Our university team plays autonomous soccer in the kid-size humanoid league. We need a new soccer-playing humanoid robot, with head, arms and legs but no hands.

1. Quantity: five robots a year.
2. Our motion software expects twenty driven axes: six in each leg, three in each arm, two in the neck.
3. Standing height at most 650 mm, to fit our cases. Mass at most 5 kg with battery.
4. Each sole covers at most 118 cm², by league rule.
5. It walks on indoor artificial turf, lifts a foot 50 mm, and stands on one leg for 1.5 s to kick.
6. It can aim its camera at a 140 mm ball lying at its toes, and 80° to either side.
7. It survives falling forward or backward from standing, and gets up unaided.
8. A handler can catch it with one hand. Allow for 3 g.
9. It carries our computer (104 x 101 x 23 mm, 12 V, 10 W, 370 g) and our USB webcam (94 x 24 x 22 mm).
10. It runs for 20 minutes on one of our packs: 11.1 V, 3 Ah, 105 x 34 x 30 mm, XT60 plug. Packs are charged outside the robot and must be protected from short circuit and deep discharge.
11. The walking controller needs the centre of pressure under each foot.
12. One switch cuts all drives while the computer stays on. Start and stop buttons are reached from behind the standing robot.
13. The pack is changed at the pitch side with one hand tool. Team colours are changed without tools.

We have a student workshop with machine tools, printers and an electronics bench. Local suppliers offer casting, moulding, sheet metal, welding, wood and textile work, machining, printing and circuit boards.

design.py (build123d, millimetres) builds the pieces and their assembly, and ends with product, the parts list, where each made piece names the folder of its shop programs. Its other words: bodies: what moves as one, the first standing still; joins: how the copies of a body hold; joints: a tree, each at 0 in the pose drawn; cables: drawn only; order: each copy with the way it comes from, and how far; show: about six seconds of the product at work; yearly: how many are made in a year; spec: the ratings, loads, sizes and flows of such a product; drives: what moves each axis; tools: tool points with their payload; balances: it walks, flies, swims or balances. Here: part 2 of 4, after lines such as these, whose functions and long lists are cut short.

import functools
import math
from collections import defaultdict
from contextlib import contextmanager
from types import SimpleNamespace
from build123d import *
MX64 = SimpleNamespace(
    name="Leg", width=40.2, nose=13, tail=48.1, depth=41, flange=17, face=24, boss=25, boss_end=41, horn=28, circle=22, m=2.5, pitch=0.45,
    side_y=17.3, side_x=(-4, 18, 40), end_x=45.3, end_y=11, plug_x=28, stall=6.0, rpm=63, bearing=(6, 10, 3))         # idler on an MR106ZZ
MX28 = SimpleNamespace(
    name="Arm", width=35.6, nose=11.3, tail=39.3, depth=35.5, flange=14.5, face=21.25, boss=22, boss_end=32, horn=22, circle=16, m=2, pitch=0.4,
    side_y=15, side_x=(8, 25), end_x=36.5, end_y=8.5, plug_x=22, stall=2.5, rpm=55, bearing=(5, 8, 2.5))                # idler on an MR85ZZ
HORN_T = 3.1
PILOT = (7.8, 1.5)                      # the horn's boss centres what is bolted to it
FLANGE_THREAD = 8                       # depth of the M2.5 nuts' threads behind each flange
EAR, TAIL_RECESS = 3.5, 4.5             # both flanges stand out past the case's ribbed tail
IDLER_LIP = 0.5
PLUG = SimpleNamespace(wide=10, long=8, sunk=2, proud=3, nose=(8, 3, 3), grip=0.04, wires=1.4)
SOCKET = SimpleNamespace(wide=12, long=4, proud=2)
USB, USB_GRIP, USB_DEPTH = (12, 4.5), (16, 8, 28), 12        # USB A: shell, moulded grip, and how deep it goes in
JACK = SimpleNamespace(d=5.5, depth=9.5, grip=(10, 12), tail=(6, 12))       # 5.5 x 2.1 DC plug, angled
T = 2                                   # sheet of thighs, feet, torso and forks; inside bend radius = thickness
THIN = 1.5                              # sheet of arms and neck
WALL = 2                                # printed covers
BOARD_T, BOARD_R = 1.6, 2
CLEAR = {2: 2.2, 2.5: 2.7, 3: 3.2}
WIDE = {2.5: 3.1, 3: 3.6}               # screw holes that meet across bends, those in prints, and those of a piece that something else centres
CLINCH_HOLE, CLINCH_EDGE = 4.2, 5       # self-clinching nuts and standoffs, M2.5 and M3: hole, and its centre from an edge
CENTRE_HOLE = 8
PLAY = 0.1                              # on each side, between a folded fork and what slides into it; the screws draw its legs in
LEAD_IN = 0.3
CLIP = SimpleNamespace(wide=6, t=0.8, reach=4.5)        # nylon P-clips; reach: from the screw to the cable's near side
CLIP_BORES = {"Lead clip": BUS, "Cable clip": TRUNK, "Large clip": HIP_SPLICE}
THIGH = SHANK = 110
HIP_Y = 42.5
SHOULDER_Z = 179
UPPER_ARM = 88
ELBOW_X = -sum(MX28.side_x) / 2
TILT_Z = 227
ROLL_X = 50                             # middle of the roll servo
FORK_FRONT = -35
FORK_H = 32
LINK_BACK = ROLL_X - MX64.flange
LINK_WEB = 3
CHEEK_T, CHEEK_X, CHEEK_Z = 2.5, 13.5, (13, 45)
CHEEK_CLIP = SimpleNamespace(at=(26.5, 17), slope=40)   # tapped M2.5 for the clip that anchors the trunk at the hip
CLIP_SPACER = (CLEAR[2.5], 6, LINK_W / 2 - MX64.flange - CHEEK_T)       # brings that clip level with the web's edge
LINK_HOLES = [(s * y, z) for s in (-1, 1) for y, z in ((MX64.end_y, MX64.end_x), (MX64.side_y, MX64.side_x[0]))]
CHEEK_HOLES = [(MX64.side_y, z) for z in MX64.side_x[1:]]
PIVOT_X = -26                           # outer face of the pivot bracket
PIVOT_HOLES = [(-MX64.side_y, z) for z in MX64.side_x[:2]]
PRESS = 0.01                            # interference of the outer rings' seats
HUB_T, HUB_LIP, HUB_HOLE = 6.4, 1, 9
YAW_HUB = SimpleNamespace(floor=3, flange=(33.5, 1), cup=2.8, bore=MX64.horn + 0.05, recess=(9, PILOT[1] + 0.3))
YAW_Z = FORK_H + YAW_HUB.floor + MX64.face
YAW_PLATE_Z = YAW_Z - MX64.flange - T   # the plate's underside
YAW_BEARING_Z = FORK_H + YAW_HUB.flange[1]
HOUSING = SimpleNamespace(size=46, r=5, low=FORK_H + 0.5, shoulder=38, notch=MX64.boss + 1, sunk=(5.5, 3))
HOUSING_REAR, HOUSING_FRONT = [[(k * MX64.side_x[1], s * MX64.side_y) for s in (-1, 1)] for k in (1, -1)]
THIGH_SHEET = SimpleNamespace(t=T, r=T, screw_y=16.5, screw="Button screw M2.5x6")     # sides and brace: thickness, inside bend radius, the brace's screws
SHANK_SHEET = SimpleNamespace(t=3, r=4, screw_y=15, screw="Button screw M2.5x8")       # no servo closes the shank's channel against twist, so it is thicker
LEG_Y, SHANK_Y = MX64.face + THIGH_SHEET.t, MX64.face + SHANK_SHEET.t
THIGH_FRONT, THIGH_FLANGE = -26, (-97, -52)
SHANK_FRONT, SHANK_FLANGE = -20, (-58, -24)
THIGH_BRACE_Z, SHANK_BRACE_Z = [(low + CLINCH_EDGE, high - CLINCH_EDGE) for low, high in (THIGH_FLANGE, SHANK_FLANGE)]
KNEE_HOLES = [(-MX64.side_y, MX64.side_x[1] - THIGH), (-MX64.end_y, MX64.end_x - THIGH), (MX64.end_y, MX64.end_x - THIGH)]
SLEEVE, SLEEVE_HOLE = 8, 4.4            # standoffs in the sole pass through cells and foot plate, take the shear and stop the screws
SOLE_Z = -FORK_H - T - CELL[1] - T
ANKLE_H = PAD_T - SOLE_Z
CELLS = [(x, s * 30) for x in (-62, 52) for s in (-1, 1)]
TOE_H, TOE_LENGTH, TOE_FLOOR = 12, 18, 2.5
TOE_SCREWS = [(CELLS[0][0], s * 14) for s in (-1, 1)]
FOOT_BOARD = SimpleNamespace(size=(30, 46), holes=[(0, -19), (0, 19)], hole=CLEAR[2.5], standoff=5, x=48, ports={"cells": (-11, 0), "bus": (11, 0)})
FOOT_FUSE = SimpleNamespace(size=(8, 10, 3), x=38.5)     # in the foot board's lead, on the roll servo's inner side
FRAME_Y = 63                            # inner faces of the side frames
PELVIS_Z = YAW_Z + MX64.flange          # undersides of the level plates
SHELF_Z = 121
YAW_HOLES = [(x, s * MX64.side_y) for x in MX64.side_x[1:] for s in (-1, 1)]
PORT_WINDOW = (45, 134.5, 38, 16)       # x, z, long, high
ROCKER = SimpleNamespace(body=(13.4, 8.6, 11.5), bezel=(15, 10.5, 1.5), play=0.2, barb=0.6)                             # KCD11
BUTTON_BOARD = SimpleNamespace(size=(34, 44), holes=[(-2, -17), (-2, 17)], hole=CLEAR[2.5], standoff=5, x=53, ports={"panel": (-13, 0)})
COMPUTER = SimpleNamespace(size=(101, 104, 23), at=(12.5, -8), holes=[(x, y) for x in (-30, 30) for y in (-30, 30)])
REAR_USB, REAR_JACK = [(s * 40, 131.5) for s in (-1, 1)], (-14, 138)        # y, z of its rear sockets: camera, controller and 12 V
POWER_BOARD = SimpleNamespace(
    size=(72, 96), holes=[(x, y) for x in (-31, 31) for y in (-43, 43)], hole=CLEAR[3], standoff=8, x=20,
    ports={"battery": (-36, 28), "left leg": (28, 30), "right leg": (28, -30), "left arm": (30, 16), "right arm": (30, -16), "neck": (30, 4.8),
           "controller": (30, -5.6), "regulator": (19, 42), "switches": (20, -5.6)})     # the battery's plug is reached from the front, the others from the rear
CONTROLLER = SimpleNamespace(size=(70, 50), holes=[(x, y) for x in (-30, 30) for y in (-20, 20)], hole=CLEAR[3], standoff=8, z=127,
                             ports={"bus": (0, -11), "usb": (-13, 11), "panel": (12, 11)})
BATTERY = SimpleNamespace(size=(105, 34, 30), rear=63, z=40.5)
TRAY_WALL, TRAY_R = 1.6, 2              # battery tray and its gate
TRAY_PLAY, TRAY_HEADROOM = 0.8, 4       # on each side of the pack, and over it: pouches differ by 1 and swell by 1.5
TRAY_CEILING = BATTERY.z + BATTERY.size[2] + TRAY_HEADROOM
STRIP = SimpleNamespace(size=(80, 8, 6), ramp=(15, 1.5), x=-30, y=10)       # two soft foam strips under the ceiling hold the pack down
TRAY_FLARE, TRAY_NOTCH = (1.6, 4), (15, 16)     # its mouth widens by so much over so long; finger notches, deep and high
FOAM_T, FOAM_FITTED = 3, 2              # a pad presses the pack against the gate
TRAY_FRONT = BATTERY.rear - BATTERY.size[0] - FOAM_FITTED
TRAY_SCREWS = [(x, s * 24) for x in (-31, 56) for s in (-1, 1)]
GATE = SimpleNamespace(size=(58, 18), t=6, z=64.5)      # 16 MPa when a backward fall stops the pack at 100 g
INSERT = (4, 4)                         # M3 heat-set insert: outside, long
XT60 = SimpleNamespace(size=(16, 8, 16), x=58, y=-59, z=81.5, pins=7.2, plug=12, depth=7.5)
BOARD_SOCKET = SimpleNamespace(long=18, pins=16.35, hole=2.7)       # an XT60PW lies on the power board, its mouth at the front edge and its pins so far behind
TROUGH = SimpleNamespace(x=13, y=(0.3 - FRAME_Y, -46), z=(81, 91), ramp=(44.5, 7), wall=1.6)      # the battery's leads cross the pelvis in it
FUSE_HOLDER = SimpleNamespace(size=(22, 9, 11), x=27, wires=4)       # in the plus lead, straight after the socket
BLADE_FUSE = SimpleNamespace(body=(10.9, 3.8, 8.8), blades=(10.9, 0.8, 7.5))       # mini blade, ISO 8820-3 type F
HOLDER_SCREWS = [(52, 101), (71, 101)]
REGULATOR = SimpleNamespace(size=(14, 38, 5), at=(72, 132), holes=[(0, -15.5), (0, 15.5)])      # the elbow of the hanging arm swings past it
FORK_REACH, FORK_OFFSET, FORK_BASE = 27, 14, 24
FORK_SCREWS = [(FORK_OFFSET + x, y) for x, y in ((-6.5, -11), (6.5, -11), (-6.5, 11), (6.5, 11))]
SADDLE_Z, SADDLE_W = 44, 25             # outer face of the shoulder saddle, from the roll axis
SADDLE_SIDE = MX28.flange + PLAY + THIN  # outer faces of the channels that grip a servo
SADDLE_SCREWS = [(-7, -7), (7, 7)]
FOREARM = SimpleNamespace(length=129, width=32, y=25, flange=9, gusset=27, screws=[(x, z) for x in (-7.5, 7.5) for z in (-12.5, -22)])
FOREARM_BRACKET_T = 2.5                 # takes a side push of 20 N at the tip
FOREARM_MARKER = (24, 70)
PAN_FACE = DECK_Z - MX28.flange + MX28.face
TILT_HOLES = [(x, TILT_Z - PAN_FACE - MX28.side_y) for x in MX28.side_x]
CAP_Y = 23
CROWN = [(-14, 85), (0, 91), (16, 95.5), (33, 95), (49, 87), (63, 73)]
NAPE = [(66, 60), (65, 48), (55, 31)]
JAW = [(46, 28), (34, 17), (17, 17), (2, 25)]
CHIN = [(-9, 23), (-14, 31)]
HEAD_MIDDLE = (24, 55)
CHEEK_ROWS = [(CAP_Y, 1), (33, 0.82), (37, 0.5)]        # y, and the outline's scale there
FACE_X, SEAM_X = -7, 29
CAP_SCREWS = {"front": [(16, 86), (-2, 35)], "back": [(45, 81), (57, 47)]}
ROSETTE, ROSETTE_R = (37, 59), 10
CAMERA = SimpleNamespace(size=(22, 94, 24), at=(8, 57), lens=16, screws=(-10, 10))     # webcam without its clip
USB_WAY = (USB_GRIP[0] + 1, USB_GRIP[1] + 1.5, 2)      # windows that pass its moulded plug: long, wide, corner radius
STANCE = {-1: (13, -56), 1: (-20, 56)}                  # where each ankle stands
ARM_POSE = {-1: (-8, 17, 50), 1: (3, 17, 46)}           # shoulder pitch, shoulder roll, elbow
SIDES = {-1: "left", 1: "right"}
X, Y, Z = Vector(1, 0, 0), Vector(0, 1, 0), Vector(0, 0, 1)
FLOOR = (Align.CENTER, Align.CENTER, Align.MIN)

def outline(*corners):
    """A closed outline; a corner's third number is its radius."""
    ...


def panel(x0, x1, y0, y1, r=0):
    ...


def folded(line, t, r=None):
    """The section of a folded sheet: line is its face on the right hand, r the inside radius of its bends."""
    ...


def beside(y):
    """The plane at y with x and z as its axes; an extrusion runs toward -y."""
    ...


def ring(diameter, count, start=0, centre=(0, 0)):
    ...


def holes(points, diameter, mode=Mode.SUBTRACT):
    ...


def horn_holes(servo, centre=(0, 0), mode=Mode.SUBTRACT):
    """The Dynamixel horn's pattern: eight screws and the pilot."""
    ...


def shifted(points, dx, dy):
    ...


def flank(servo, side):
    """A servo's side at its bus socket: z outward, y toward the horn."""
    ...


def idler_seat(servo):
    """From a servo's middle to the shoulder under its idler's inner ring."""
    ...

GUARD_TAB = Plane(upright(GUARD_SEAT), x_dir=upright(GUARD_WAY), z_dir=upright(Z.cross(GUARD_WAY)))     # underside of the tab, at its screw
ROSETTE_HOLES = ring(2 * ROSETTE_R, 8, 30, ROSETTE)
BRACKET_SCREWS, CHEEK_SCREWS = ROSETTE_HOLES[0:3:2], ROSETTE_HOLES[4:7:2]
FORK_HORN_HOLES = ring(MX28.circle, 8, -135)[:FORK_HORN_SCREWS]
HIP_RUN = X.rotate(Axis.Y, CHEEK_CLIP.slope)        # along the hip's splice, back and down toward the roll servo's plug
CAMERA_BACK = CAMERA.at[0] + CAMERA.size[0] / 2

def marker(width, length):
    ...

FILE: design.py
def tray_section(more, top):
    """The room for the pack, wider and deeper by more; its round corners clear the yaw housings."""
    y, low, r = BATTERY.size[1] / 2 + TRAY_PLAY + more, BATTERY.z - more, TRAY_R + more
    return outline((-y, low, r), (y, low, r), (y, top), (-y, top))


def make_battery_tray():
    """A sleeve under the pelvis, open to the rear; it keeps the soft pack off all metal."""
    _, wide, high = BATTERY.size
    (flare, run), (deep, finger) = TRAY_FLARE, TRAY_NOTCH
    mouth = (BATTERY.rear - run, 0), (BATTERY.rear, flare)
    with BuildPart() as tray:
        for x, more in ((TRAY_FRONT - TRAY_WALL, 0), *mouth):
            with BuildSketch(Plane.YZ.offset(x)):
                add(tray_section(TRAY_WALL + more, PELVIS_Z))
        loft(ruled=True)
        with BuildSketch(Plane.XY.offset(PELVIS_Z)):
            add(panel(-36, -26, -28.5, 28.5, 2))
            add(panel(51, BATTERY.rear, -28.5, 28.5, 1))
        extrude(amount=GATE.z - 5 - PELVIS_Z)
        for x, more in ((TRAY_FRONT, 0), *mouth):
            with BuildSketch(Plane.YZ.offset(x)):
                add(tray_section(more, TRAY_CEILING))
        loft(ruled=True, mode=Mode.SUBTRACT)
        with BuildSketch(Plane.XZ):
            with Locations((7, BATTERY.z + high / 2)):
                RectangleRounded(62, 18, 6)
            with Locations((BATTERY.rear, BATTERY.z + TRAY_R + finger / 2)):
                SlotOverall(2 * deep, finger)
        extrude(amount=wide, both=True, mode=Mode.SUBTRACT)
        with Locations(*[(x, y, PELVIS_Z) for x, y in TRAY_SCREWS]):
            Hole(INSERT[0] / 2, INSERT[1] + 1.5)
        with Locations(*[Plane((BATTERY.rear, y, GATE.z), z_dir=X) for _, y in TRAY_SCREWS[:2]]):
            Hole(INSERT[0] / 2, INSERT[1] + 1.5)
    return tray.part


def make_battery_gate():
    with BuildPart() as gate:
        with BuildSketch():
            RectangleRounded(*GATE.size, 5)
            holes([(y, 0) for _, y in TRAY_SCREWS[:2]], WIDE[3])
        extrude(amount=GATE.t)
        fillet(gate.faces().sort_by(Axis.Z)[0].outer_wire().edges(), 1)             # no edge bears on the pouch
    return gate.part


def make_battery_pad():
    with BuildPart() as pad:
        with BuildSketch():
            RectangleRounded(BATTERY.size[1] - 6, BATTERY.size[2] - 6, 3)
        extrude(amount=FOAM_T)
    return pad.part


def make_battery_strip():
    """The pack rides in under its ramp and squeezes it by a third; z = 0 on the tray's ceiling."""
    (long, wide, high), (run, tip) = STRIP.size, STRIP.ramp
    with BuildPart() as strip:
        with BuildSketch(Plane.XZ):
            add(outline((0, 0), (0, -high, 1), (long - run, -high), (long, -tip), (long, 0)))
        extrude(amount=wide / 2, both=True)
    return strip.part


def make_plug_holder():
    """Screwed to the left frame. The XT60 socket is glued into its cradle and the fuse holder into its trough, so the unfused lead meets no metal."""
    long, thick, high = XT60.size
    (near, far), (floor, rim), (crest, drop), wall = TROUGH.y, TROUGH.z, TROUGH.ramp, TROUGH.wall
    outer, glue, low, top = -FRAME_Y - T, 0.3, XT60.z - high / 2, XT60.z + high / 2
    bed = [(TROUGH.x, floor), (crest, floor), (crest + drop, floor - drop), (XT60.x, floor - drop)]
    with BuildPart() as holder:
        with BuildSketch(beside(outer)):
            add(panel(46, 76, top + glue, 107, 1.5))
            holes(HOLDER_SCREWS, WIDE[3])
        extrude(amount=2.5)
        with BuildSketch(Plane.YZ.offset(XT60.x - 4)):                              # cradle
            add(panel(outer, XT60.y + thick / 2 + WALL, low - WALL, top + 3.5))
        extrude(amount=long + 1.5)
        with BuildSketch(beside(far)):                                              # trough
            add(outline(*bed, (XT60.x, rim), (TROUGH.x, rim, 2)))
        extrude(amount=far - near)
        with BuildSketch(beside(far - wall)):
            inside = [(x + wall * math.tan(math.pi / 8), z + wall) for x, z in bed[1:3]]
            add(outline((TROUGH.x, floor + wall), (*inside[0], 4), (*inside[1], 2), (XT60.x - wall, inside[1][1]), (XT60.x - wall, rim), (TROUGH.x, rim)))
        extrude(amount=far - near - 2 * wall, mode=Mode.SUBTRACT)
        with BuildSketch(Plane.YZ.offset(XT60.x)):
            add(panel(outer, XT60.y + thick / 2 + glue, low - glue, top + glue))
        extrude(amount=long, mode=Mode.SUBTRACT)
        with BuildSketch(Plane.YZ.offset(XT60.x)):                                  # the socket's solder cups and leads
            add(panel(near + wall, XT60.y + thick / 2 - 1, inside[1][1], top - 1.5, 1))
        extrude(amount=-wall, mode=Mode.SUBTRACT)
    return holder.part


def board(spec):
    with BuildPart() as bare:
        with BuildSketch():
            RectangleRounded(*spec.size, BOARD_R)
            holes(spec.holes, spec.hole)
        extrude(amount=BOARD_T)
    return bare.part


def make_power_board():
    mouth, y = POWER_BOARD.ports["battery"]
    with BuildPart() as bare:
        add(board(POWER_BOARD))
        with Locations(*[(mouth + BOARD_SOCKET.pins, y + k * XT60.pins / 2) for k in SIDES]):
            Hole(BOARD_SOCKET.hole / 2)
    return bare.part


def make_controller_board():
    return board(CONTROLLER)


def make_button_board():
    return board(BUTTON_BOARD)


def make_foot_board():
    return board(FOOT_BOARD)


# ================================================================ Arms
def make_offset_fork():
    """Spans horn and idler at shoulder and elbow."""
    y, r = MX28.face + PLAY + T, MX28.horn / 2
    slant = r * math.sqrt(2)                                                        # the arms leave the horn at 45 degrees
    x0, x1 = FORK_OFFSET - FORK_BASE / 2, FORK_OFFSET + FORK_BASE / 2
    with BuildPart() as fork:
        with BuildSketch(Plane.YZ):
            add(folded([(-y, r + 1), (-y, -FORK_REACH), (y, -FORK_REACH), (y, r + 1)], T))
        extrude(amount=x1 + 1, both=True)
        with BuildSketch(Plane.XZ):
            add(outline((x0, -FORK_REACH - 1), (x1, -FORK_REACH - 1), (x1, slant - x1, 8), (slant / 2 - 2.2, slant / 2 + 2.2, 2.5), (-slant / 2 - 2.2, 2.2 - slant / 2, 2.5),
                        (x0, -x0 - slant, 4)))
            holes(FORK_HORN_HOLES, CLEAR[2])
            with Locations((-4, 4)):
                SlotCenterToCenter(8 * math.sqrt(2), CENTRE_HOLE, rotation=-45, mode=Mode.SUBTRACT)
        extrude(amount=y + 1, both=True, mode=Mode.INTERSECT)
        with BuildSketch(Plane.XY.offset(-FORK_REACH)):
            horn_holes(MX28, (FORK_OFFSET, 0), Mode.ADD)
            holes(FORK_SCREWS, CLEAR[2.5], Mode.ADD)
        extrude(amount=T, mode=Mode.SUBTRACT)
    return fork.part


def make_shoulder_saddle():
    """Grips the tail of the roll servo; origin on the roll axis."""
    x, top = SADDLE_SIDE, -MX28.boss_end - 0.6
    with BuildPart() as saddle:
        with BuildSketch(Plane.XZ):
            add(folded([(-x, top), (-x, -SADDLE_Z), (x, -SADDLE_Z), (x, top)], THIN))
        extrude(amount=SADDLE_W / 2, both=True)
        with BuildSketch(Plane.YZ):
            holes([(s * MX28.end_y, -MX28.end_x) for s in SIDES], CLEAR[2.5], Mode.ADD)
        extrude(amount=x, both=True, mode=Mode.SUBTRACT)
        with BuildSketch(Plane.XY.offset(-SADDLE_Z)):
            holes(SADDLE_SCREWS, CLINCH_HOLE, Mode.ADD)
        extrude(amount=THIN, mode=Mode.SUBTRACT)
    return saddle.part


def make_upper_arm():
    """A slotted stirrup from the saddle to the elbow servo's side; origin on the roll axis."""
    y, low = SADDLE_SIDE, -UPPER_ARM + MX28.boss / 2 + 0.6
    with BuildPart() as arm:
        with BuildSketch(Plane.YZ):
            add(folded([(y, low), (y, -SADDLE_Z), (-y, -SADDLE_Z), (-y, low)], THIN))
        extrude(amount=SADDLE_W / 2, both=True)
        with BuildSketch(Plane.XZ):
            holes([(ELBOW_X + x, MX28.side_y - UPPER_ARM) for x in MX28.side_x], CLEAR[2.5], Mode.ADD)
            with Locations((0, -61)):
                SlotOverall(19, 4, rotation=90)
        extrude(amount=y, both=True, mode=Mode.SUBTRACT)
        with BuildSketch(Plane.XY.offset(-SADDLE_Z)):
            holes(SADDLE_SCREWS, CLEAR[2.5], Mode.ADD)
        extrude(amount=-THIN, mode=Mode.SUBTRACT)
    return arm.part


def make_forearm_bracket():
    """An angle from the elbow fork's base to the forearm; origin in the middle of that base, +y outward."""
    y, half, t = FOREARM.y - THIN, FOREARM.width / 2 - 2 * THIN - 0.3, FOREARM_BRACKET_T
    with BuildPart() as bracket:
        with BuildSketch(Plane.YZ):
            add(folded([(y, -27), (y, 0), (-16, 0)], t))
        extrude(amount=half, both=True)
        with BuildSketch():
            holes(shifted(FORK_SCREWS, -FORK_OFFSET, 0), CLINCH_HOLE, Mode.ADD)
        extrude(amount=-t, mode=Mode.SUBTRACT)
        with BuildSketch(beside(y)):
            holes(FOREARM.screws, CLINCH_HOLE, Mode.ADD)
        extrude(amount=t, mode=Mode.SUBTRACT)
    return bracket.part


def make_forearm():
    """A channel with a round tip; its flanges deepen toward the elbow. Same origin as its bracket."""
    x, y, tip = FOREARM.width / 2, FOREARM.y, -FOREARM.length
    web, deep, rim = x - 2 * THIN, y - FOREARM.gusset, y - FOREARM.flange
    with BuildPart() as arm:
        with BuildSketch(Plane.XY.offset(-0.5)):
            add(folded([(x, deep - 1), (x, y), (-x, y), (-x, deep - 1)], THIN))
        extrude(amount=FOREARM.length - web - 0.5, dir=(0, 0, -1))
        with BuildSketch(Plane.YZ):
            add(outline((y + 1, 0), (deep, 0), (deep, -14, 6), (rim, -56, 20), (rim, tip + web + 4), (rim + 3, tip + web), (y + 1, tip + web)))
            add(outline((y - 8, -10, 2), (deep + 5, -10, 2), (y - 8, -46, 1)), mode=Mode.SUBTRACT)
        extrude(amount=x + 1, both=True, mode=Mode.INTERSECT)
        with BuildSketch(beside(y)):
            with Locations((0, tip + web)):
                Circle(web)
        extrude(amount=THIN)
        with BuildSketch(beside(y)):
            holes(FOREARM.screws, CLEAR[2.5], Mode.ADD)
            add(panel(-10, 10, -50, -29, 2.5))
        extrude(amount=THIN, mode=Mode.SUBTRACT)
    return arm.part


def make_forearm_marker():
    return marker(*FOREARM_MARKER)


# ================================================================ Neck and head
def make_neck_saddle():
    """A channel on the pan horn that grips the tilt servo's lower side; origin on the horn's face."""
    y, axis = SADDLE_SIDE, TILT_Z - PAN_FACE
    x0, x1, top = -MX28.horn / 2, MX28.side_x[1] + 4, axis - MX28.boss / 2 - 0.6
    with BuildPart() as saddle:
        with BuildSketch(Plane.YZ.offset(x0)):
            add(folded([(-y, top), (-y, 0), (y, 0), (y, top)], THIN))
        extrude(amount=x1 - x0)
        with BuildSketch():
            horn_holes(MX28, mode=Mode.ADD)
        extrude(amount=THIN, mode=Mode.SUBTRACT)
        with BuildSketch(Plane.XZ):
            holes(TILT_HOLES, CLEAR[2.5], Mode.ADD)
        extrude(amount=y, both=True, mode=Mode.SUBTRACT)
    return saddle.part


def make_neck_plate():
    """From the tilt horn or idler up into the head; x and y are the head's x and z."""
    r = MX28.horn / 2
    with BuildPart() as plate:
        with BuildSketch():
            add(outline((-6, 9.2), (24, 26, 20), (24, 73, 5), (51, 73, 6), (51, 30, 30), (27, 1, 45), (4, -10.2)))
            Circle(r)
            horn_holes(MX28)
            holes(BRACKET_SCREWS + CHEEK_SCREWS, CLEAR[2.5])
        extrude(amount=THIN)
    return plate.part


def make_camera_bracket():
    y, z = MX28.face, CAMERA.at[1]
    with BuildPart() as bracket:
        with BuildSketch(Plane.XY.offset(45)):
            add(folded([(51, y), (CAMERA_BACK, y), (CAMERA_BACK, -y), (51, -y)], THIN))
        extrude(amount=28)
        with BuildSketch(Plane.XZ):
            holes(BRACKET_SCREWS + CHEEK_SCREWS, CLINCH_HOLE, Mode.ADD)
        extrude(amount=y, both=True, mode=Mode.SUBTRACT)
        with BuildSketch(Plane.YZ.offset(CAMERA_BACK)):
            holes([(s, z) for s in CAMERA.screws], CLEAR[2.5], Mode.ADD)
            with Locations((0, z)):
                RectangleRounded(*USB_WAY, rotation=90)
        extrude(amount=THIN, mode=Mode.SUBTRACT)
    return bracket.part


def head_outline(size=1.0, wall=0.0, face=None):
    """The head seen from the side, scaled about its middle; wall draws it in further. With face: the cap's outline, its front set back under the peak."""
    mx, mz = HEAD_MIDDLE
    at = lambda points: [Vector(mx + (x - mx) * (size - wall / 39), mz + (z - mz) * (size - wall / 39)) for x, z in points]
    crown, jaw = at(CROWN), at(JAW)
    corners = at([(face, 27), (face, 74), (CROWN[0][0] - 1, 78)]) if face else at(CHIN)
    nape = [crown[-1], *at(NAPE)]
    lines = lambda points: [Edge.make_line(a, b) for a, b in zip(points, points[1:])]
    under = lines([nape[-1], *corners, crown[0]]) if face else [*lines([nape[-1], jaw[0]]), Edge.make_spline(jaw), *lines([jaw[-1], *corners, crown[0]])]
    return Face(Wire([Edge.make_spline(crown), Edge.make_spline(nape[:3]), *lines(nape[2:]), *under]))


def head_cap(half):
    """One half of the band that runs from the face over the crown to the nape."""
    with BuildPart() as cap:
        with BuildSketch(Plane.XZ):
            add(head_outline(face=FACE_X))
            add(head_outline(wall=WALL + 0.2) & panel(FACE_X + WALL, 80, 20, 100), mode=Mode.SUBTRACT)
            add(panel(FACE_X + WALL, 52.5, 20, 36), mode=Mode.SUBTRACT)
        extrude(amount=CAP_Y, both=True)
        with BuildSketch(beside(CAP_Y), beside(9 - CAP_Y)):
            for x, z in CAP_SCREWS[half]:
                reach = (Vector(x, z) - Vector(*HEAD_MIDDLE)).normalized() * 12
                with Locations((x + reach.X / 2, z + reach.Y / 2)):
                    SlotCenterToCenter(12, 6, rotation=math.degrees(math.atan2(reach.Y, reach.X)))
            add(head_outline(wall=1) & panel(FACE_X + 1, 80, 28, 100), mode=Mode.INTERSECT)
            holes(CAP_SCREWS[half], 1.7)
        extrude(amount=9)
        seam = Plane.YZ.offset(SEAM_X + (-0.15 if half == "front" else 0.15))
        split(bisect_by=seam, keep=Keep.BOTTOM if half == "front" else Keep.TOP)
        with BuildSketch(Plane.YZ):
            if half == "front":
                holes([(0, CAMERA.at[1])], CAMERA.lens + 3, Mode.ADD)
            else:
                with Locations((0, 54)):
                    RectangleRounded(*USB_WAY)                                      # the camera's cable leaves here
        extrude(amount=80, both=True, mode=Mode.SUBTRACT)
    return cap.part


def make_head_front():
    return head_cap("front")


def make_head_back():
    return head_cap("back")


@functools.cache
def make_cheek_right():
    screws, top = CAP_SCREWS["front"] + CAP_SCREWS["back"], CHEEK_ROWS[-1][0]
    with BuildPart() as cheek:
        skin = Solid.make_loft([(beside(y) * head_outline(size)).outer_wire() for y, size in CHEEK_ROWS], True)
        room = Solid.make_loft([(beside(y - drop) * head_outline(size, wall)).outer_wire()
                                for (y, size), drop, wall in zip(CHEEK_ROWS, (0.5, 1.6, WALL), (2.2, 1.2, 0.5))], True)
        add(skin)
        add(room, mode=Mode.SUBTRACT)
        with BuildSketch(beside(top)):
            holes(screws, 7.5, Mode.ADD)
            holes(CHEEK_SCREWS, 7.5, Mode.ADD)
        posts = extrude(amount=top - CAP_Y, mode=Mode.PRIVATE)
        add(posts & skin.moved(Pos(0, -0.5, 0)))
        with BuildSketch(beside(CAP_Y)):
            holes(CHEEK_SCREWS, 6.5, Mode.ADD)
        extrude(amount=CAP_Y - MX28.face - THIN)
        with Locations(*[Plane((x, top, z), z_dir=Y) for x, z in screws]):
            CounterBoreHole(2.4 / 2, 4.8 / 2, top - CAP_Y - 2)
        with Locations(*[Plane((x, top, z), z_dir=Y) for x, z in CHEEK_SCREWS]):
            CounterBoreHole(2.9 / 2, 5 / 2, 2.25)
        with BuildSketch(beside(top)):
            holes([p for p in ROSETTE_HOLES if p not in CHEEK_SCREWS], 2.4, Mode.ADD)
            holes([ROSETTE], 6, Mode.ADD)
            with Locations(CAMERA.at):
                RectangleRounded(CAMERA.size[0] + 0.8, CAMERA.size[2] + 0.8, 1)
        extrude(amount=top - CAP_Y - 1, mode=Mode.SUBTRACT)
    return cheek.part


def make_cheek_left():
    with BuildPart() as cheek:
        add(make_cheek_right())
        mirror(about=Plane.XZ, mode=Mode.REPLACE)
    return cheek.part


# ================================================================ Bought units
def side_holes(s):
    return [(x, side * s.side_y) for x in s.side_x for side in SIDES]


def ear_holes(s):
    return [(s.end_x, side * s.end_y) for side in SIDES]


def plug_nose(grip=0):
    """Two cut corners key the plug."""
    x, y = (PLUG.nose[0] + grip) / 2, PLUG.nose[1] / 2
    return outline((-x, -y), (x, -y), (x, y - 0.8), (x - 0.8, y), (0.8 - x, y), (-x, y - 0.8))


def make_servo_case(s):
    """Motor, spur gears, encoder and driver in one case, with a bus socket on each side and the idler's stub."""
    y, back, seat, (bore, outside, wide) = s.width / 2, s.depth / 2, idler_seat(s), s.bearing
    mouth, stroke = -PLUG.long / 2, PLUG.nose[2] + 0.3
    with BuildPart() as case:
        with BuildSketch():
            add(outline((-s.nose, 5 - y), (5 - s.nose, -y), (s.tail - 4, -y), (s.tail, 4 - y), (s.tail, y - 4), (s.tail - 4, y), (5 - s.nose, y), (-s.nose, y - 5)))
        extrude(amount=s.flange, both=True)
        with BuildSketch(Plane.XY.offset(s.flange - 9.5), Plane.XY.offset(9 - s.flange)):       # seams of the two lids
            Rectangle(3 * s.tail, 2 * s.width)
            add(panel(0.4 - s.nose, s.tail - 0.4, 0.4 - y, y - 0.4), mode=Mode.SUBTRACT)
        extrude(amount=0.5, mode=Mode.SUBTRACT)
        with BuildSketch():
            add(outline((-s.boss / 2, -s.boss / 2, s.boss / 2), (s.boss_end, -s.boss / 2, 3), (s.boss_end, s.boss / 2, 3), (-s.boss / 2, s.boss / 2, s.boss / 2)))
        extrude(amount=back, both=True)
        with BuildSketch(Plane.XY.offset(back), Plane.XY.offset(0.3 - back)):                   # label recesses
            add(panel(s.horn / 2 + 7, s.horn / 2 + 15, 3 - s.boss / 2, s.boss / 2 - 3))
        extrude(amount=-0.3, mode=Mode.SUBTRACT)
        with BuildSketch(Plane.XZ):                                                             # the tail, with its cooling ribs
            add(panel(s.tail - TAIL_RECESS, s.tail + 1, EAR - s.flange, s.flange - EAR))
            with Locations((s.tail - TAIL_RECESS, s.flange - EAR - 7.5)), GridLocations(0, 2.4, 1, 6):
                Rectangle(3, 1.2)
        extrude(amount=y, both=True, mode=Mode.SUBTRACT)
        for side in SIDES:
            face = flank(s, side)
            with BuildSketch(face.offset(-PLUG.sunk)):
                add(panel(-SOCKET.wide / 2, SOCKET.wide / 2, mouth - SOCKET.long, mouth))
            extrude(amount=PLUG.sunk + SOCKET.proud)
            with BuildSketch(face):
                add(panel(-PLUG.wide / 2 - 0.2, PLUG.wide / 2 + 0.2, mouth, mouth + PLUG.long + stroke))
            extrude(amount=-PLUG.sunk, mode=Mode.SUBTRACT)
            with BuildSketch(Plane(face.from_local_coords((0, mouth, 0)), x_dir=face.x_dir, z_dir=-Z)):
                add(plug_nose())
            extrude(amount=stroke, mode=Mode.SUBTRACT)
        for points, depth in ((side_holes(s), FLANGE_THREAD), (ear_holes(s), EAR)):
            with BuildSketch(Plane.XY.offset(s.flange - depth), Plane.XY.offset(-s.flange)):
                holes(points, 2.5, Mode.ADD)
            extrude(amount=depth, mode=Mode.SUBTRACT)
        with Locations(Plane((0, 0, IDLER_LIP - seat), z_dir=-Z)):                              # only the inner ring touches the case
            Cylinder(outside / 2 + 0.5, wide, align=FLOOR, mode=Mode.SUBTRACT)
            Cylinder(bore / 2 + 0.5, IDLER_LIP, align=FLOOR)
            Cylinder(bore / 2, IDLER_LIP + wide - 0.1, align=FLOOR)
            Cylinder(3 / 2, 10, mode=Mode.SUBTRACT)
        with Locations((0, 0, back)):
            Hole(8.06 / 2, 10)
    return case.part


def make_servo_output(s):
    """Output shaft with its horn, pilot and centre screw."""
    with BuildPart() as output:
        with BuildSketch(Plane.XY.offset(s.face)):
            Circle(s.horn / 2)
        extrude(amount=-HORN_T)
        chamfer(output.edges().sort_by(Axis.Z)[-1], LEAD_IN)
        with Locations((0, 0, s.face)):
            Cylinder(PILOT[0] / 2, PILOT[1], align=FLOOR)
        chamfer(output.edges().sort_by(Axis.Z)[-1], LEAD_IN)
        with Locations(*ring(s.circle, 8)):
            Hole(s.m / 2)
        with Locations((0, 0, s.depth / 2 - 10)):
            Cylinder(8 / 2, 10.5, align=FLOOR)
        with BuildSketch(Plane.XY.offset(s.face + PILOT[1])):
            Circle(2.9)
            Circle(2.4, mode=Mode.SUBTRACT)
            RegularPolygon(1.15, 6)
        extrude(amount=-PILOT[1], mode=Mode.SUBTRACT)
    return output.part


def make_idler(s):
    """The free horn; z = 0 is its outer face."""
    with BuildPart() as idler:
        Cylinder(s.horn / 2, HORN_T, align=FLOOR)
        chamfer(idler.edges().sort_by(Axis.Z)[0], LEAD_IN)
        Hole(s.bearing[1] / 2 - 0.35)
        with Locations(*ring(s.circle, 8)):
            Hole(s.m / 2)
        with Locations((0, 0, IDLER_LIP)):
            Cylinder((s.bearing[1] - PRESS) / 2, HORN_T, align=FLOOR, mode=Mode.SUBTRACT)
    return idler.part


def make_tube(bore, outside, length, edge=0.0):
    """Bearing rings, washers, load cells and standoffs."""
    with BuildPart() as tube:
        Cylinder(outside / 2, length, align=FLOOR)
        Hole(bore / 2)
        if edge:
            chamfer(tube.edges().filter_by(GeomType.CIRCLE), edge)
    return tube.part


def make_ring(bearing, inner):
    """The inner or outer ring of a bearing, each with its half of the rollers or balls."""
    bore, outside, wide = bearing
    race = (bore + outside) / 2
    return make_tube(*((bore, race - 0.03) if inner else (race + 0.03, outside)), wide, 0.1)


def clip_loop(bore):
    """From a P-clip's screw and the face under it to the middle of its loop."""
    return CLIP.reach + bore / 2, CLIP.t + bore / 2


def make_clip(bore):
    """A P-clip; z = 0 on the face that it is screwed to, and the cable runs along y."""
    loop = clip_loop(bore)
    with BuildPart() as clip:
        with BuildSketch(Plane.XZ):
            add(panel(-CLIP.wide / 2, loop[0], 0, 2 * CLIP.t))
            holes([loop], bore + 2 * CLIP.t, Mode.ADD)
            holes([loop], bore)
        extrude(amount=CLIP.wide / 2, both=True)
        Hole(CLEAR[2.5] / 2)
    return clip.part


def make_grommet(hole, wall):
    """Slit, so that it goes round a lead with its plugs on, and squeezed into its hole; z = 0 under its flange. Drawn whole"""
    r = hole / 2
    with BuildPart() as grommet:
        with BuildSketch(Plane.XZ):
            add(outline((r - 1, 0.2 - wall), (r + 0.2, 0.2 - wall), (r + 0.2, 0), (r + 1, 0), (r + 1, 1, 0.5), (r - 1, 1, 0.8)))
        revolve(axis=Axis.Z)
    return grommet.part


def make_bus_plug():
    """In the axes of the servo's flank."""
    with BuildPart() as plug:
        with BuildSketch(Plane.XY.offset(-PLUG.sunk)):
            Rectangle(PLUG.wide, PLUG.long)
        extrude(amount=PLUG.sunk + PLUG.proud)
        with BuildSketch(Plane.XZ.offset(PLUG.long / 2)):
            add(plug_nose(PLUG.grip))
        extrude(amount=PLUG.nose[2])
    return plug.part


def make_foot_fuse():
    with BuildPart() as fuse:
        Box(*FOOT_FUSE.size, align=FLOOR)
        fillet(fuse.edges().group_by(Axis.Z)[-1], 0.3)
    return fuse.part


def make_computer():
    """Origin under its middle; ports on the left and at the rear, fins on top."""
    long, wide, high = COMPUTER.size
    x, z = PORT_WINDOW[0] - COMPUTER.at[0], PORT_WINDOW[1] - SHELF_Z - T
    with BuildPart() as computer:
        with BuildSketch():
            RectangleRounded(long, wide, 3)
        extrude(amount=high)
        with BuildSketch(Plane.XY.offset(high)):
            with GridLocations(0, 9, 1, 9):
                Rectangle(long - 16, 4)
        extrude(amount=-2, mode=Mode.SUBTRACT)
        with BuildSketch(beside(8 - wide / 2)):
            with Locations((x - 10, z), (x + 8, z - 3.5), (x + 8, z + 3.5)):
                Rectangle(*USB)
        extrude(amount=8, mode=Mode.SUBTRACT)
        with BuildSketch(Plane.YZ.offset(long / 2)):
            with Locations(*shifted(REAR_USB, -COMPUTER.at[1], -SHELF_Z - T)):
                Rectangle(*USB, rotation=90)
            holes(shifted([REAR_JACK], -COMPUTER.at[1], -SHELF_Z - T), JACK.d, Mode.ADD)
        extrude(amount=-USB_DEPTH, mode=Mode.SUBTRACT)
        with BuildSketch():
            holes(COMPUTER.holes, 3, Mode.ADD)
        extrude(amount=6, mode=Mode.SUBTRACT)
    return computer.part


def make_wifi_stick():
    with BuildPart() as stick:
        with BuildSketch():
            RectangleRounded(14, 13, 3)
        extrude(amount=8)
        with BuildSketch():
            Rectangle(USB[0] + PLUG.grip, USB[1])
        extrude(amount=-8)
    return stick.part


def make_usb_plug():
    """The moulded end of a lead; z = 0 on the socket's face."""
    wide, thick, long = USB_GRIP
    with BuildPart() as plug:
        with BuildSketch():
            RectangleRounded(wide, thick, 2)
        extrude(amount=long - 6)
        Cylinder(3, long, align=FLOOR)
        with BuildSketch():
            Rectangle(USB[0] + PLUG.grip, USB[1])
        extrude(amount=0.5 - USB_DEPTH)
    return plug.part


def make_dc_plug():
    """z = 0 on the socket's face; its lead leaves along +x."""
    (d, long), (tail, reach) = JACK.grip, JACK.tail
    with BuildPart() as plug:
        Cylinder(d / 2, long, align=FLOOR)
        Cylinder((JACK.d + PLUG.grip) / 2, JACK.depth, align=(Align.CENTER, Align.CENTER, Align.MAX))
        with BuildSketch(Plane.YZ):
            holes([(0, long - d / 2)], tail, Mode.ADD)
        extrude(amount=reach)
    return plug.part


def make_regulator():
    wide, long, high = REGULATOR.size
    with BuildPart() as regulator:
        with BuildSketch():
            RectangleRounded(wide, long, 1.5)
            holes(REGULATOR.holes, CLEAR[2.5])
        extrude(amount=2)
        Box(wide, long - 13, high, align=FLOOR)
    return regulator.part


def make_battery():
    with BuildPart() as battery:
        Box(*BATTERY.size, align=FLOOR)
        fillet(battery.edges().filter_by(Axis.X), 2.5)
    return battery.part


def xt60_outline(inset):
    _, thick, high = XT60.size
    x, y = thick / 2 - inset, high / 2 - inset
    return outline((-x, -y), (x, -y), (x, y - 2), (x - 2, y), (2 - x, y), (-x, y - 2))


def xt60_body(long):
    """Origin at one end, the socket's wire end or the plug's mating end; both broad faces are ribbed for the fingers."""
    _, thick, high = XT60.size
    with BuildPart() as body:
        with BuildSketch(Plane.YZ):
            add(xt60_outline(0))
        extrude(amount=long)
        with BuildSketch(beside(thick / 2), beside(0.4 - thick / 2)):
            with Locations((4.5, 0)), GridLocations(1.6, 0, 4, 1):
                Rectangle(0.8, high - 6)
        extrude(amount=0.4, mode=Mode.SUBTRACT)
    return body.part


def make_xt60_socket(long):
    """It opens toward +x."""
    with BuildPart() as socket:
        add(xt60_body(long))
        with BuildSketch(Plane.YZ.offset(long)):
            add(xt60_outline(0.8))
        extrude(amount=-XT60.depth, mode=Mode.SUBTRACT)
    return socket.part


def make_xt60_plug():
    """Origin on the socket's mouth; its leads leave toward +x."""
    with BuildPart() as plug:
        add(xt60_body(XT60.plug))
        with BuildSketch(Plane.YZ):
            add(xt60_outline(0.8 - PLUG.grip / 2))
        extrude(amount=-XT60.depth)
    return plug.part


def make_fuse_holder():
    """Origin under its middle; a lead leaves each end."""
    long, thick, deep = BLADE_FUSE.blades
    with BuildPart() as holder:
        with BuildSketch():
            RectangleRounded(*FUSE_HOLDER.size[:2], 2)
        extrude(amount=FUSE_HOLDER.size[2])
        with BuildSketch(Plane.XY.offset(FUSE_HOLDER.size[2])):
            Rectangle(long, thick - PLUG.grip)
        extrude(amount=-deep - 0.5, mode=Mode.SUBTRACT)
    return holder.part


def make_blade_fuse():
    """z = 0 on its holder. Both blades are drawn as one"""
    with BuildPart() as fuse:
        Box(*BLADE_FUSE.body, align=FLOOR)
        Box(*BLADE_FUSE.blades, align=(Align.CENTER, Align.CENTER, Align.MAX))
    return fuse.part


def make_alarm():
    """Low-voltage alarm, wrapped in tape; its lead enters at the origin."""
    with BuildPart() as alarm:
        for z, wide, thick in ((0, 9, 7), (-12, 24, 13), (-28, 27, 14), (-41, 17, 10)):
            with BuildSketch(Plane.XY.offset(z)):
                RectangleRounded(wide, thick, 0.4 * thick)
        loft()
    return alarm.part


def make_camera():
    """USB webcam, looking along -x; its round ends stand out of the cheeks as ears."""
    deep, wide, high = CAMERA.size
    with BuildPart() as camera:
        with BuildSketch(Plane.YZ):
            RectangleRounded(wide, high, 10)
        extrude(amount=deep / 2, both=True)
        with BuildSketch(Plane.YZ.offset(-deep / 2)):
            Circle(CAMERA.lens / 2)
        extrude(amount=-4)
        with BuildSketch(Plane.YZ.offset(-deep / 2 - 4)):
            Circle(CAMERA.lens / 2 - 3)
        extrude(amount=1.5, mode=Mode.SUBTRACT)
        with BuildSketch(Plane.YZ.offset(deep / 2)):
            holes([(y, 0) for y in CAMERA.screws], 2.5, Mode.ADD)
        extrude(amount=-6, mode=Mode.SUBTRACT)
    return camera.part


def make_button():
    with BuildPart() as button:
        Box(6, 6, 3.5, align=FLOOR)
        Cylinder(2.8, 7.5, align=FLOOR)
        fillet(button.edges().sort_by(Axis.Z)[-1], 1)
    return button.part


def make_rocker_switch():
    """Snaps into a 2 mm panel; z = 0 on the panel's face."""
    (long, wide, deep), top = ROCKER.body, ROCKER.bezel[2]
    with BuildPart() as switch:
        Box(*ROCKER.body, align=(Align.CENTER, Align.CENTER, Align.MAX))
        Box(*ROCKER.bezel, align=FLOOR)
        with BuildSketch(Plane.XZ):
            add(outline((-5, top), (5, top), (5, top + 2.5, 0.5), (0, top + 1, 4), (-5, top + 0.8, 0.4)))
        extrude(amount=3, both=True)
        with BuildSketch(Plane.XZ):                                                 # the two catches
            add(outline((long / 2 - 1, -T), (long / 2 + ROCKER.barb, -T), (long / 2 - 1, 1.5 - deep)))
            mirror(about=Plane.YZ)
        extrude(amount=wide / 4, both=True)
    return switch.part


# ================================================================ Standard parts
def make_screw(d, length, head="cap", flange=0):
    """ISO 4762 cap screw, ISO 7380 button head (with a flange: ISO 7380-2) or pan-head tapping screw."""
    across, high, key = {"cap": {2: (3.8, 2, 1.5), 2.5: (4.5, 2.5, 2), 3: (5.5, 3, 2.5)}, "button": {2.5: (4.7, 1.4, 1.5), 3: (5.7, 1.65, 2)},
                         "pan": {2.2: (4.2, 1.8, 1.5)}}[head][d]
    with BuildPart() as screw:
        if head == "cap":
            Cylinder(across / 2, high, align=FLOOR)
        else:
            with BuildSketch(Plane.XZ):
                add(outline((0, 0), (across / 2, 0), (across / 2, 0.3 * high), (across / 4, high), (0, high)))
            revolve(axis=Axis.Z)
        if flange:
            Cylinder(flange / 2, 0.7, align=FLOOR)
        Cylinder(d / 2, length, align=(Align.CENTER, Align.CENTER, Align.MAX))
        with BuildSketch(Plane.XY.offset(high)):
            RegularPolygon(key / 2, 6, major_radius=False)
        extrude(amount=-0.55 * high, mode=Mode.SUBTRACT)
    return screw.part


def make_clinch_nut(d):
    with BuildPart() as nut:
        Cylinder(6.3 / 2, 1.5, align=FLOOR)
        Cylinder(CLINCH_HOLE / 2, 0.9, align=(Align.CENTER, Align.CENTER, Align.MAX))
        Hole(d / 2)
    return nut.part


def make_insert():
    with BuildPart() as insert:
        Cylinder(INSERT[0] / 2, INSERT[1], align=(Align.CENTER, Align.CENTER, Align.MAX))
        Hole(3 / 2)
    return insert.part


# ================================================================ Placing the copies, in their order of assembly
places, bodies, joins, joints, drives, steps = defaultdict(list), defaultdict(list), [], [], [], [[]]

class Frame:
    """A coordinate system that is fixed to one body."""

    def __init__(self, body, place):
        self.body, self.place = body, place

    def moved(self, move, body=None):
        return Frame(body or self.body, self.place * move)

    def at(self, point=(0, 0, 0), z=Z, x=None):
        return self.moved(Plane(point, x_dir=x or (Y if abs(z.X) > 0.99 else X), z_dir=z).location)

    def spot(self, point=(0, 0, 0)):
        return (self.place * Pos(point)).position

    def way(self, direction):
        return self.spot(direction) - self.spot()


def put(piece, frame):
    places[piece].append(frame.place)
    bodies[frame.body].append(name := f"{piece}-{len(places[piece])}")
    return name


def step(names, way=None, travel=60):
    """way: where the copies come from; a list of moves if they don't come straight."""
    move = {} if way is None else {"path": way} if isinstance(way, list) else {"from": way, "travel": travel}
    steps[-1].append({"put": names, **move})
    return names


def fit(piece, frame, way=None, travel=60):
    return step([put(piece, frame)], way and frame.way(way), travel)[0]


@contextmanager
def group(name, way=None, travel=150):
    """What is built aside and then brought in as one."""
    steps.append([])
    yield
    inside = steps.pop()
    steps[-1].append({"group": name, "steps": inside})
    step(["@" + name], way, travel)


def screws(piece, frame, points, out=Z):
    """Every screw in a metal thread goes in with medium-strength thread locker."""
    return step([put(piece, frame.at(p, out)) for p in points], frame.way(out), 20)


def pressed(piece, host, frame, points, out=Z, come=None):
    """Clinch nuts, standoffs, inserts and grommets."""
    names = step([put(piece, frame.at(p, out)) for p in points], frame.way(come or out), 10)
    joins.extend([name, host, "press"] for name in names)


def level(points, z):
    return [(x, y, z) for x, y in points]


def sideways(points, y):
    return [(x, y, z) for x, z in points]


def clip(frame, point, out, toward, screw, piece="Cable clip"):
    """A P-clip under a screw, with its loop on the side toward."""
    reach, high = clip_loop(CLIP_BORES[piece])
    fit(piece, frame.at(point, out, toward), Z, 20)
    screws(screw, frame, [Vector(point) + out * (2 * CLIP.t)], out)
    return frame, tuple(Vector(point) + toward * reach + out * high)


def servo(s, joint, case_frame, horn_frame, way=None, idler=False, plugs=(-1, 1)):
    """A servo with its plugs and idler; returns its case."""
    with group(f"{joint} servo", way):
        case, output = step([put(f"{s.name} servo case", case_frame), put(f"{s.name} servo output", horn_frame)])
        for side in plugs:                      # a plug holds by its friction latch and pulls out by hand
            seat = case_frame.moved(flank(s, side).location)
            name, = step([put("Bus plug", seat)], [seat.way(Y * (PLUG.nose[2] + 0.1)), seat.way(Z * 10)])
            joins.append([name, case, "press"])
        if idler:
            seat = (0, 0, -idler_seat(s))
            with group(f"{joint} idler", case_frame.way(-Z), 10):
                disc = fit(f"{s.name} idler", horn_frame.at((0, 0, -s.face)))
                outer, _ = step([put(f"{s.name} idler bearing outer", horn_frame.at(seat, -Z)), put(f"{s.name} idler bearing inner", case_frame.at(seat, -Z))],
                                case_frame.way(Z), 10)
                joins.append([outer, disc, "press"])
    drives.append({"joint": joint, "by": [case, output], "rated": s.stall / 5, "peak": s.stall, "speed": 6 * s.rpm, "brake": False})
    return case


def horn_screw(s, t):
    """The longest that goes through a sheet t thick and stays inside the horn."""
    return f"Screw M{s.m}x{math.floor(t + HORN_T)}"


def bolt_horn(s, horn_frame, t, count=4):
    screws(horn_screw(s, t), horn_frame, level(ring(s.circle, count, 45), s.face + t))


def bolt_idler(s, case_frame, horn_frame, t):
    screws(horn_screw(s, t), horn_frame, level(ring(s.circle, 4, 45), -s.face - t), -Z)
    bolt_stub(s, case_frame)


def bolt_stub(s, case_frame):
    screws("Flanged screw M3x6" if s is MX64 else "Button screw M3x6", case_frame, [(0, 0, IDLER_LIP - s.face)], -Z)


def bolt_fork(fork, case_frame):
    """An offset fork to horn and idler."""
    for s in SIDES:
        screws(horn_screw(MX28, T), fork, sideways(FORK_HORN_HOLES, s * (MX28.face + PLAY + T)), Y * s)
    bolt_stub(MX28, case_frame)


def hinge(name, parent, child, axis, now, low, high):
    """low and high count from the straight pose; the robot stands at now."""
    joints.append({"name": name, "type": "hinge", "on": parent.body, "moves": child.body, "at": child.spot(), "axis": child.way(axis),
                   "range": [round(low - now, 1), round(high - now, 1)]})


def leg_angles(hip, foot):
    """Yaw, roll and pitch of the hip, the knee, and pitch and roll of the ankle, for a foot that stands flat."""
    reach = (foot.inverse() * hip).position
    knee = 2 * math.degrees(math.acos(reach.length / (THIGH + SHANK)))
    toes, edge = knee / 2 - math.degrees(math.asin(reach.X / reach.length)), math.degrees(math.atan2(reach.Y, reach.Z))
    thigh = Plane(hip.inverse() * foot * Rot(-edge, 0, 0) * Rot(0, knee - toes, 0))
    x, y, z = thigh.x_dir, thigh.y_dir, thigh.z_dir
    return *map(math.degrees, (math.atan2(-y.X, y.Y), math.asin(y.Z), math.atan2(-x.Z, z.Z))), knee, toes, edge


def roll_unit(name, block, fork, plugs):
    """Roll servo, link and fork of a hip or an ankle; returns the servo's case."""
    horn = fork.at((ROLL_X, 0, 0), -X, Z)
    case = servo(MX64, f"{name} roll", block.at((ROLL_X, 0, 0), -X, Z), horn, plugs=plugs)
    fit("Block link", block, -X)
    screws("Screw M2.5x8", block, [(LINK_BACK - LINK_WEB, y, z) for y, z in LINK_HOLES], -X)
    fit("Roll fork", fork, -X, 30)
    bolt_horn(MX64, horn, T)
    return case


def pitch_unit(name, block, fork, case_frame, horn_frame, front):
    """The pitch servo with its pivot, slid in between the link's cheeks. Its plug is on the front side, where a finger reaches it."""
    with group(f"{name} pitch unit", block.way(Z), 80):
        servo(MX64, f"{name} pitch", case_frame, horn_frame, idler=True, plugs=(front,))
        with group(f"{name} pivot", block.way(-X), 30):
            fit("Pivot bracket", block)
            pin = fit("Pivot pin", block.at((PIVOT_X, 0, 0), -X), Z, 10)
            screws("Flanged screw M3x6", block, [(PIVOT_X + T, 0, 0)], X)
        for s in SIDES:
            screws("Screw M2.5x6", block, sideways(PIVOT_HOLES, s * (MX64.flange + PLAY + T)), Y * s)
        with group(f"{name} hub", block.way(-X), 15):
            hub = fit("Pivot hub", fork.at((FORK_FRONT + T, 0, 0), X))
            seat = (FORK_FRONT + T + HUB_LIP, 0, 0)
            outer, inner = step([put("Pivot bearing outer", fork.at(seat, X)), put("Pivot bearing inner", block.at(seat, X))], block.way(X), 10)
            joins.extend([[outer, hub, "press"], [inner, pin, "glue"]])        # retaining compound
    for s in SIDES:
        screws("Screw M2.5x6", block, sideways(CHEEK_HOLES, s * (MX64.flange + CHEEK_T)), Y * s)
    screws("Screw M2.5x6", fork, [(FORK_FRONT, y, z) for y, z in ring(MX64.circle, 4, 45)], -X)


def leg_side(name, part, link, s, sheet, front, levels):
    """One side of a thigh or shank with what is pressed into it; it comes along the axis, onto the pilots."""
    with group(f"{name} {SIDES[s]} side", link.way(Y * s), 40):
        side = fit(f"{part} side {SIDES[s]}", link)
        pressed("Clinch nut M2.5", side, link, [(front + sheet.t, s * sheet.screw_y, z) for z in levels], X)
        if part == "Thigh":
            pressed("Knee spacer", side, link, sideways(KNEE_HOLES, s * LEG_Y), Y * -s, Y * s)
    return side


def leg_brace(part, link, sheet, front, span, levels, clipped=None):
    """The brace across the two sides; the screw at clipped is left for a clip."""
    fit(f"{part} brace", link.at((front, 0, span[0]), -X, -Y), Z, 20)
    screws(sheet.screw, link, [p for p in [(front - sheet.t, s * sheet.screw_y, z) for s in SIDES for z in levels] if p != clipped], -X)


def build_foot(name, foot):
    with group(f"{name} foot", foot.way(-Z), 40):
        plate = fit("Foot plate", foot.at((0, 0, -FORK_H - T)))
        pressed("Clinch nut M2.5", plate, foot, level(ring(MX64.circle, 4, 45), -FORK_H - T), -Z)
        pressed("Clinch nut M3", plate, foot, level(TOE_SCREWS, -FORK_H - T), -Z)
        posts = shifted(FOOT_BOARD.holes, FOOT_BOARD.x, 0)
        pressed("Standoff M2.5x5", plate, foot, level(posts, -FORK_H - T), Z, -Z)
        with group(f"{name} sole", foot.way(-Z), 20):
            sole = fit("Sole plate", foot.at((0, 0, SOLE_Z)))
            pressed("Standoff M3x8", sole, foot, level(CELLS, SOLE_Z), Z, -Z)
            joins.append([fit("Sole pad", foot.at((0, 0, -ANKLE_H)), -Z, 10), sole, "glue"])
            step([put("Load cell", foot.at(p)) for p in level(CELLS, SOLE_Z + T)], foot.way(Z), 10)
        screws("Rubber washer", foot, level(CELLS, -FORK_H))
        screws("Flanged screw M3x6", foot, level(CELLS, SOLE_Z + SLEEVE))
        fit("Toe cap", foot.at((0, 0, -FORK_H)), Z, 20)
        screws("Button screw M3x6", foot, level(TOE_SCREWS, TOE_FLOOR - FORK_H))
        board_z = FOOT_BOARD.standoff - FORK_H - T
        fit("Foot board", foot.at((FOOT_BOARD.x, 0, board_z)), Z, 10)
        screws("Button screw M2.5x5", foot, level(posts, board_z + BOARD_T))
    screws("Screw M2.5x6", foot, level(ring(MX64.circle, 4, 45), T - FORK_H))


def build_leg(s):
    name, out, flip = SIDES[s], Y * s, Rot(180, 0, 0)
    root = torso.moved(Pos(0, s * HIP_Y, 0))
    yaw, roll, pitch, knee, toes, edge = leg_angles(root.place, Pos(*STANCE[s], ANKLE_H))
    fork = root.moved(Rot(0, 0, yaw), f"{name} hip fork")
    hip = fork.moved(Rot(roll, 0, 0), f"{name} hip")
    thigh = hip.moved(Rot(0, pitch, 0), f"{name} thigh")
    shank = thigh.moved(Pos(0, 0, -THIGH) * Rot(0, -knee, 0), f"{name} shank")
    ankle = shank.moved(Pos(0, 0, -SHANK) * Rot(0, toes, 0), f"{name} ankle")
    foot = ankle.moved(Rot(edge, 0, 0), f"{name} foot")
    hinge(f"{name} hip yaw", torso, fork, Z * -s, -s * yaw, -45, 45)
    hinge(f"{name} hip roll", fork, hip, X * s, s * roll, -15, 45)
    hinge(f"{name} hip pitch", hip, thigh, Y, pitch, -25, 100)              # soon after 25 back the knee servo meets the roll servo
    hinge(f"{name} knee", thigh, shank, -Y, knee, 0, 126)                   # in a squat; with hip and ankle straight their roll servos meet at 87, and the controller stops sooner
    hinge(f"{name} ankle pitch", shank, ankle, Y, toes, -45, 70)            # soon after 45 down the shank's brace meets the roll servo
    hinge(f"{name} ankle roll", ankle, foot, X * s, s * edge, -35, 35)
    yaw_case, yaw_horn = root.at((0, 0, YAW_Z), -Z), fork.at((0, 0, YAW_Z), -Z)
    hip_case, hip_horn = hip.at(z=out, x=-Z), thigh.at(z=out)
    knee_case, knee_horn = thigh.at((0, 0, -THIGH), out, Z), shank.at(z=out)
    ankle_case, ankle_horn = ankle.at(z=out, x=Z), shank.at((0, 0, -SHANK), out)
    yaw_clip, thigh_clip = (MX64.side_x[2], s * MX64.side_y, YAW_PLATE_Z), (KNEE_HOLES[1][0], s * LEG_Y, KNEE_HOLES[1][1])
    hip_clip = Vector(CHEEK_CLIP.at[0], s * (MX64.flange + CHEEK_T), -CHEEK_CLIP.at[1])
    shank_clip, clips = (SHANK_FRONT - SHANK_SHEET.t, s * SHANK_SHEET.screw_y, SHANK_BRACE_Z[1]), []
    with group(f"{name} leg", torso.way(-Z), 100):
        servo(MX64, f"{name} hip yaw", yaw_case, yaw_horn, plugs=(-s,))
        with group(f"{name} yaw plate", root.way(-Z), 30):
            plate = fit(f"Yaw plate {name}", root)
            pressed("Clinch nut M3", plate, root.moved(GUARD_TAB.location), [(0, 0, T)])
        screws("Screw M2.5x6", root, [(MX64.side_x[2], -s * MX64.side_y, YAW_PLATE_Z)], -Z)
        clips.append(clip(root, yaw_clip, -Z, out, "Screw M2.5x8"))
        with group(f"{name} yaw bearing", root.way(-Z), 20):                    # the hub's cup slips over the horn and centres bearing and housing on the shaft
            hub, seat = fit("Yaw hub", fork.at((0, 0, FORK_H))), (0, 0, YAW_BEARING_Z)
            outer, inner = step([put("Yaw bearing outer", root.at(seat)), put("Yaw bearing inner", fork.at(seat))], root.way(Z), 20)
            housing = fit("Yaw housing", root, Z, 20)
            joins.extend([[outer, housing, "glue"], [inner, hub, "glue"]])      # retaining compound; it sets with the horn bolted up, so the shaft is left unloaded
        screws("Screw M2.5x10", root, level(HOUSING_REAR, HOUSING.low + HOUSING.sunk[1]), -Z)       # only now is the housing screwed fast, where it has settled
        screws("Screw M2.5x8", root, level(HOUSING_FRONT, YAW_PLATE_Z + T))
        with group(f"{name} hip roll unit", root.way(-Z), 30):
            roll_unit(f"{name} hip", hip.moved(flip), fork.moved(flip), (-s,))
        bolt_horn(MX64, yaw_horn, T + YAW_HUB.floor)
        pitch_unit(f"{name} hip", hip.moved(flip), fork.moved(flip), hip_case, hip_horn, s)
        with group(f"{name} thigh", thigh.way(out), 60):
            servo(MX64, f"{name} knee", knee_case, knee_horn, idler=True)
            leg_side(f"{name} thigh", "Thigh", thigh, s, THIGH_SHEET, THIGH_FRONT, THIGH_BRACE_Z)
            screws("Screw M2.5x16", thigh, sideways(KNEE_HOLES[::2], s * LEG_Y), out)
            clips.append(clip(thigh, thigh_clip, out, -X, "Screw M2.5x16"))
        bolt_horn(MX64, hip_horn, T, 8)
        leg_side(f"{name} thigh", "Thigh", thigh, -s, THIGH_SHEET, THIGH_FRONT, THIGH_BRACE_Z)
        screws("Screw M2.5x16", thigh, sideways(KNEE_HOLES, -s * LEG_Y), -out)
        bolt_idler(MX64, hip_case, hip_horn, T)
        leg_brace("Thigh", thigh, THIGH_SHEET, THIGH_FRONT, THIGH_FLANGE, THIGH_BRACE_Z)
        fit("Clip spacer", hip.at(hip_clip, out), Z, 10)
        clips.append(clip(hip, hip_clip + out * CLIP_SPACER[2], out, HIP_RUN.cross(Y), "Button screw M2.5x6", "Large clip"))
        with group(f"{name} shank", shank.way(out), 100):
            with group(f"{name} ankle"):
                case = roll_unit(f"{name} ankle", ankle, foot, SIDES)
                joins.append([fit("Foot fuse", ankle.at((FOOT_FUSE.x, -s * MX64.width / 2, MX64.plug_x), -out), Z, 10), case, "glue"])
                build_foot(name, foot)
                pitch_unit(f"{name} ankle", ankle, foot, ankle_case, ankle_horn, -s)
            side = leg_side(f"{name} shank", "Shank", shank, s, SHANK_SHEET, SHANK_FRONT, SHANK_BRACE_Z)
            bolt_horn(MX64, ankle_horn, SHANK_SHEET.t, 8)
        bolt_horn(MX64, knee_horn, SHANK_SHEET.t, 8)
        leg_side(f"{name} shank", "Shank", shank, -s, SHANK_SHEET, SHANK_FRONT, SHANK_BRACE_Z)
        bolt_idler(MX64, ankle_case, ankle_horn, SHANK_SHEET.t)
        bolt_idler(MX64, knee_case, knee_horn, SHANK_SHEET.t)
        leg_brace("Shank", shank, SHANK_SHEET, SHANK_FRONT, SHANK_FLANGE, SHANK_BRACE_Z, shank_clip)
        clips.append(clip(shank, shank_clip, -X, out, "Screw M2.5x10"))
        joins.append([fit("Shank marker", shank.at((1, s * SHANK_Y, -SHANK / 2), out), Z, 10), side, "glue"])      # markers peel off when the team's colour changes
    screws("Screw M2.5x6", root, level(YAW_HOLES, PELVIS_Z + T))
    return SimpleNamespace(root=root, hip=hip, thigh=thigh, shank=shank, ankle=ankle, foot=foot, clips=clips)


def build_arm(s):
    name, out = SIDES[s], Y * s
    pitch, roll, bend = ARM_POSE[s]
    shoulder = torso.moved(Pos(0, s * (FRAME_Y - MX28.flange + MX28.face), SHOULDER_Z) * Rot(0, pitch, 0), f"{name} shoulder")
    axis = shoulder.moved(Pos(0, s * FORK_REACH, -FORK_OFFSET))
    arm = axis.moved(Rot(s * roll, 0, 0), f"{name} upper arm")
    elbow = arm.moved(Pos(ELBOW_X, 0, -UPPER_ARM) * Rot(0, bend, 0), f"{name} forearm")
    forearm = elbow.at((FORK_OFFSET, 0, -FORK_REACH), Z, X * s)
    hinge(f"{name} shoulder pitch", torso, shoulder, Y, pitch, -150, 150)
    hinge(f"{name} shoulder roll", shoulder, arm, X * s, roll, 0, 100)
    hinge(f"{name} elbow", arm, elbow, Y, bend, 0, 140)
    return SimpleNamespace(shoulder=shoulder, axis=axis, arm=arm, elbow=elbow, forearm=forearm,
                           pitch_horn=shoulder.at((0, -s * MX28.face, 0), out))
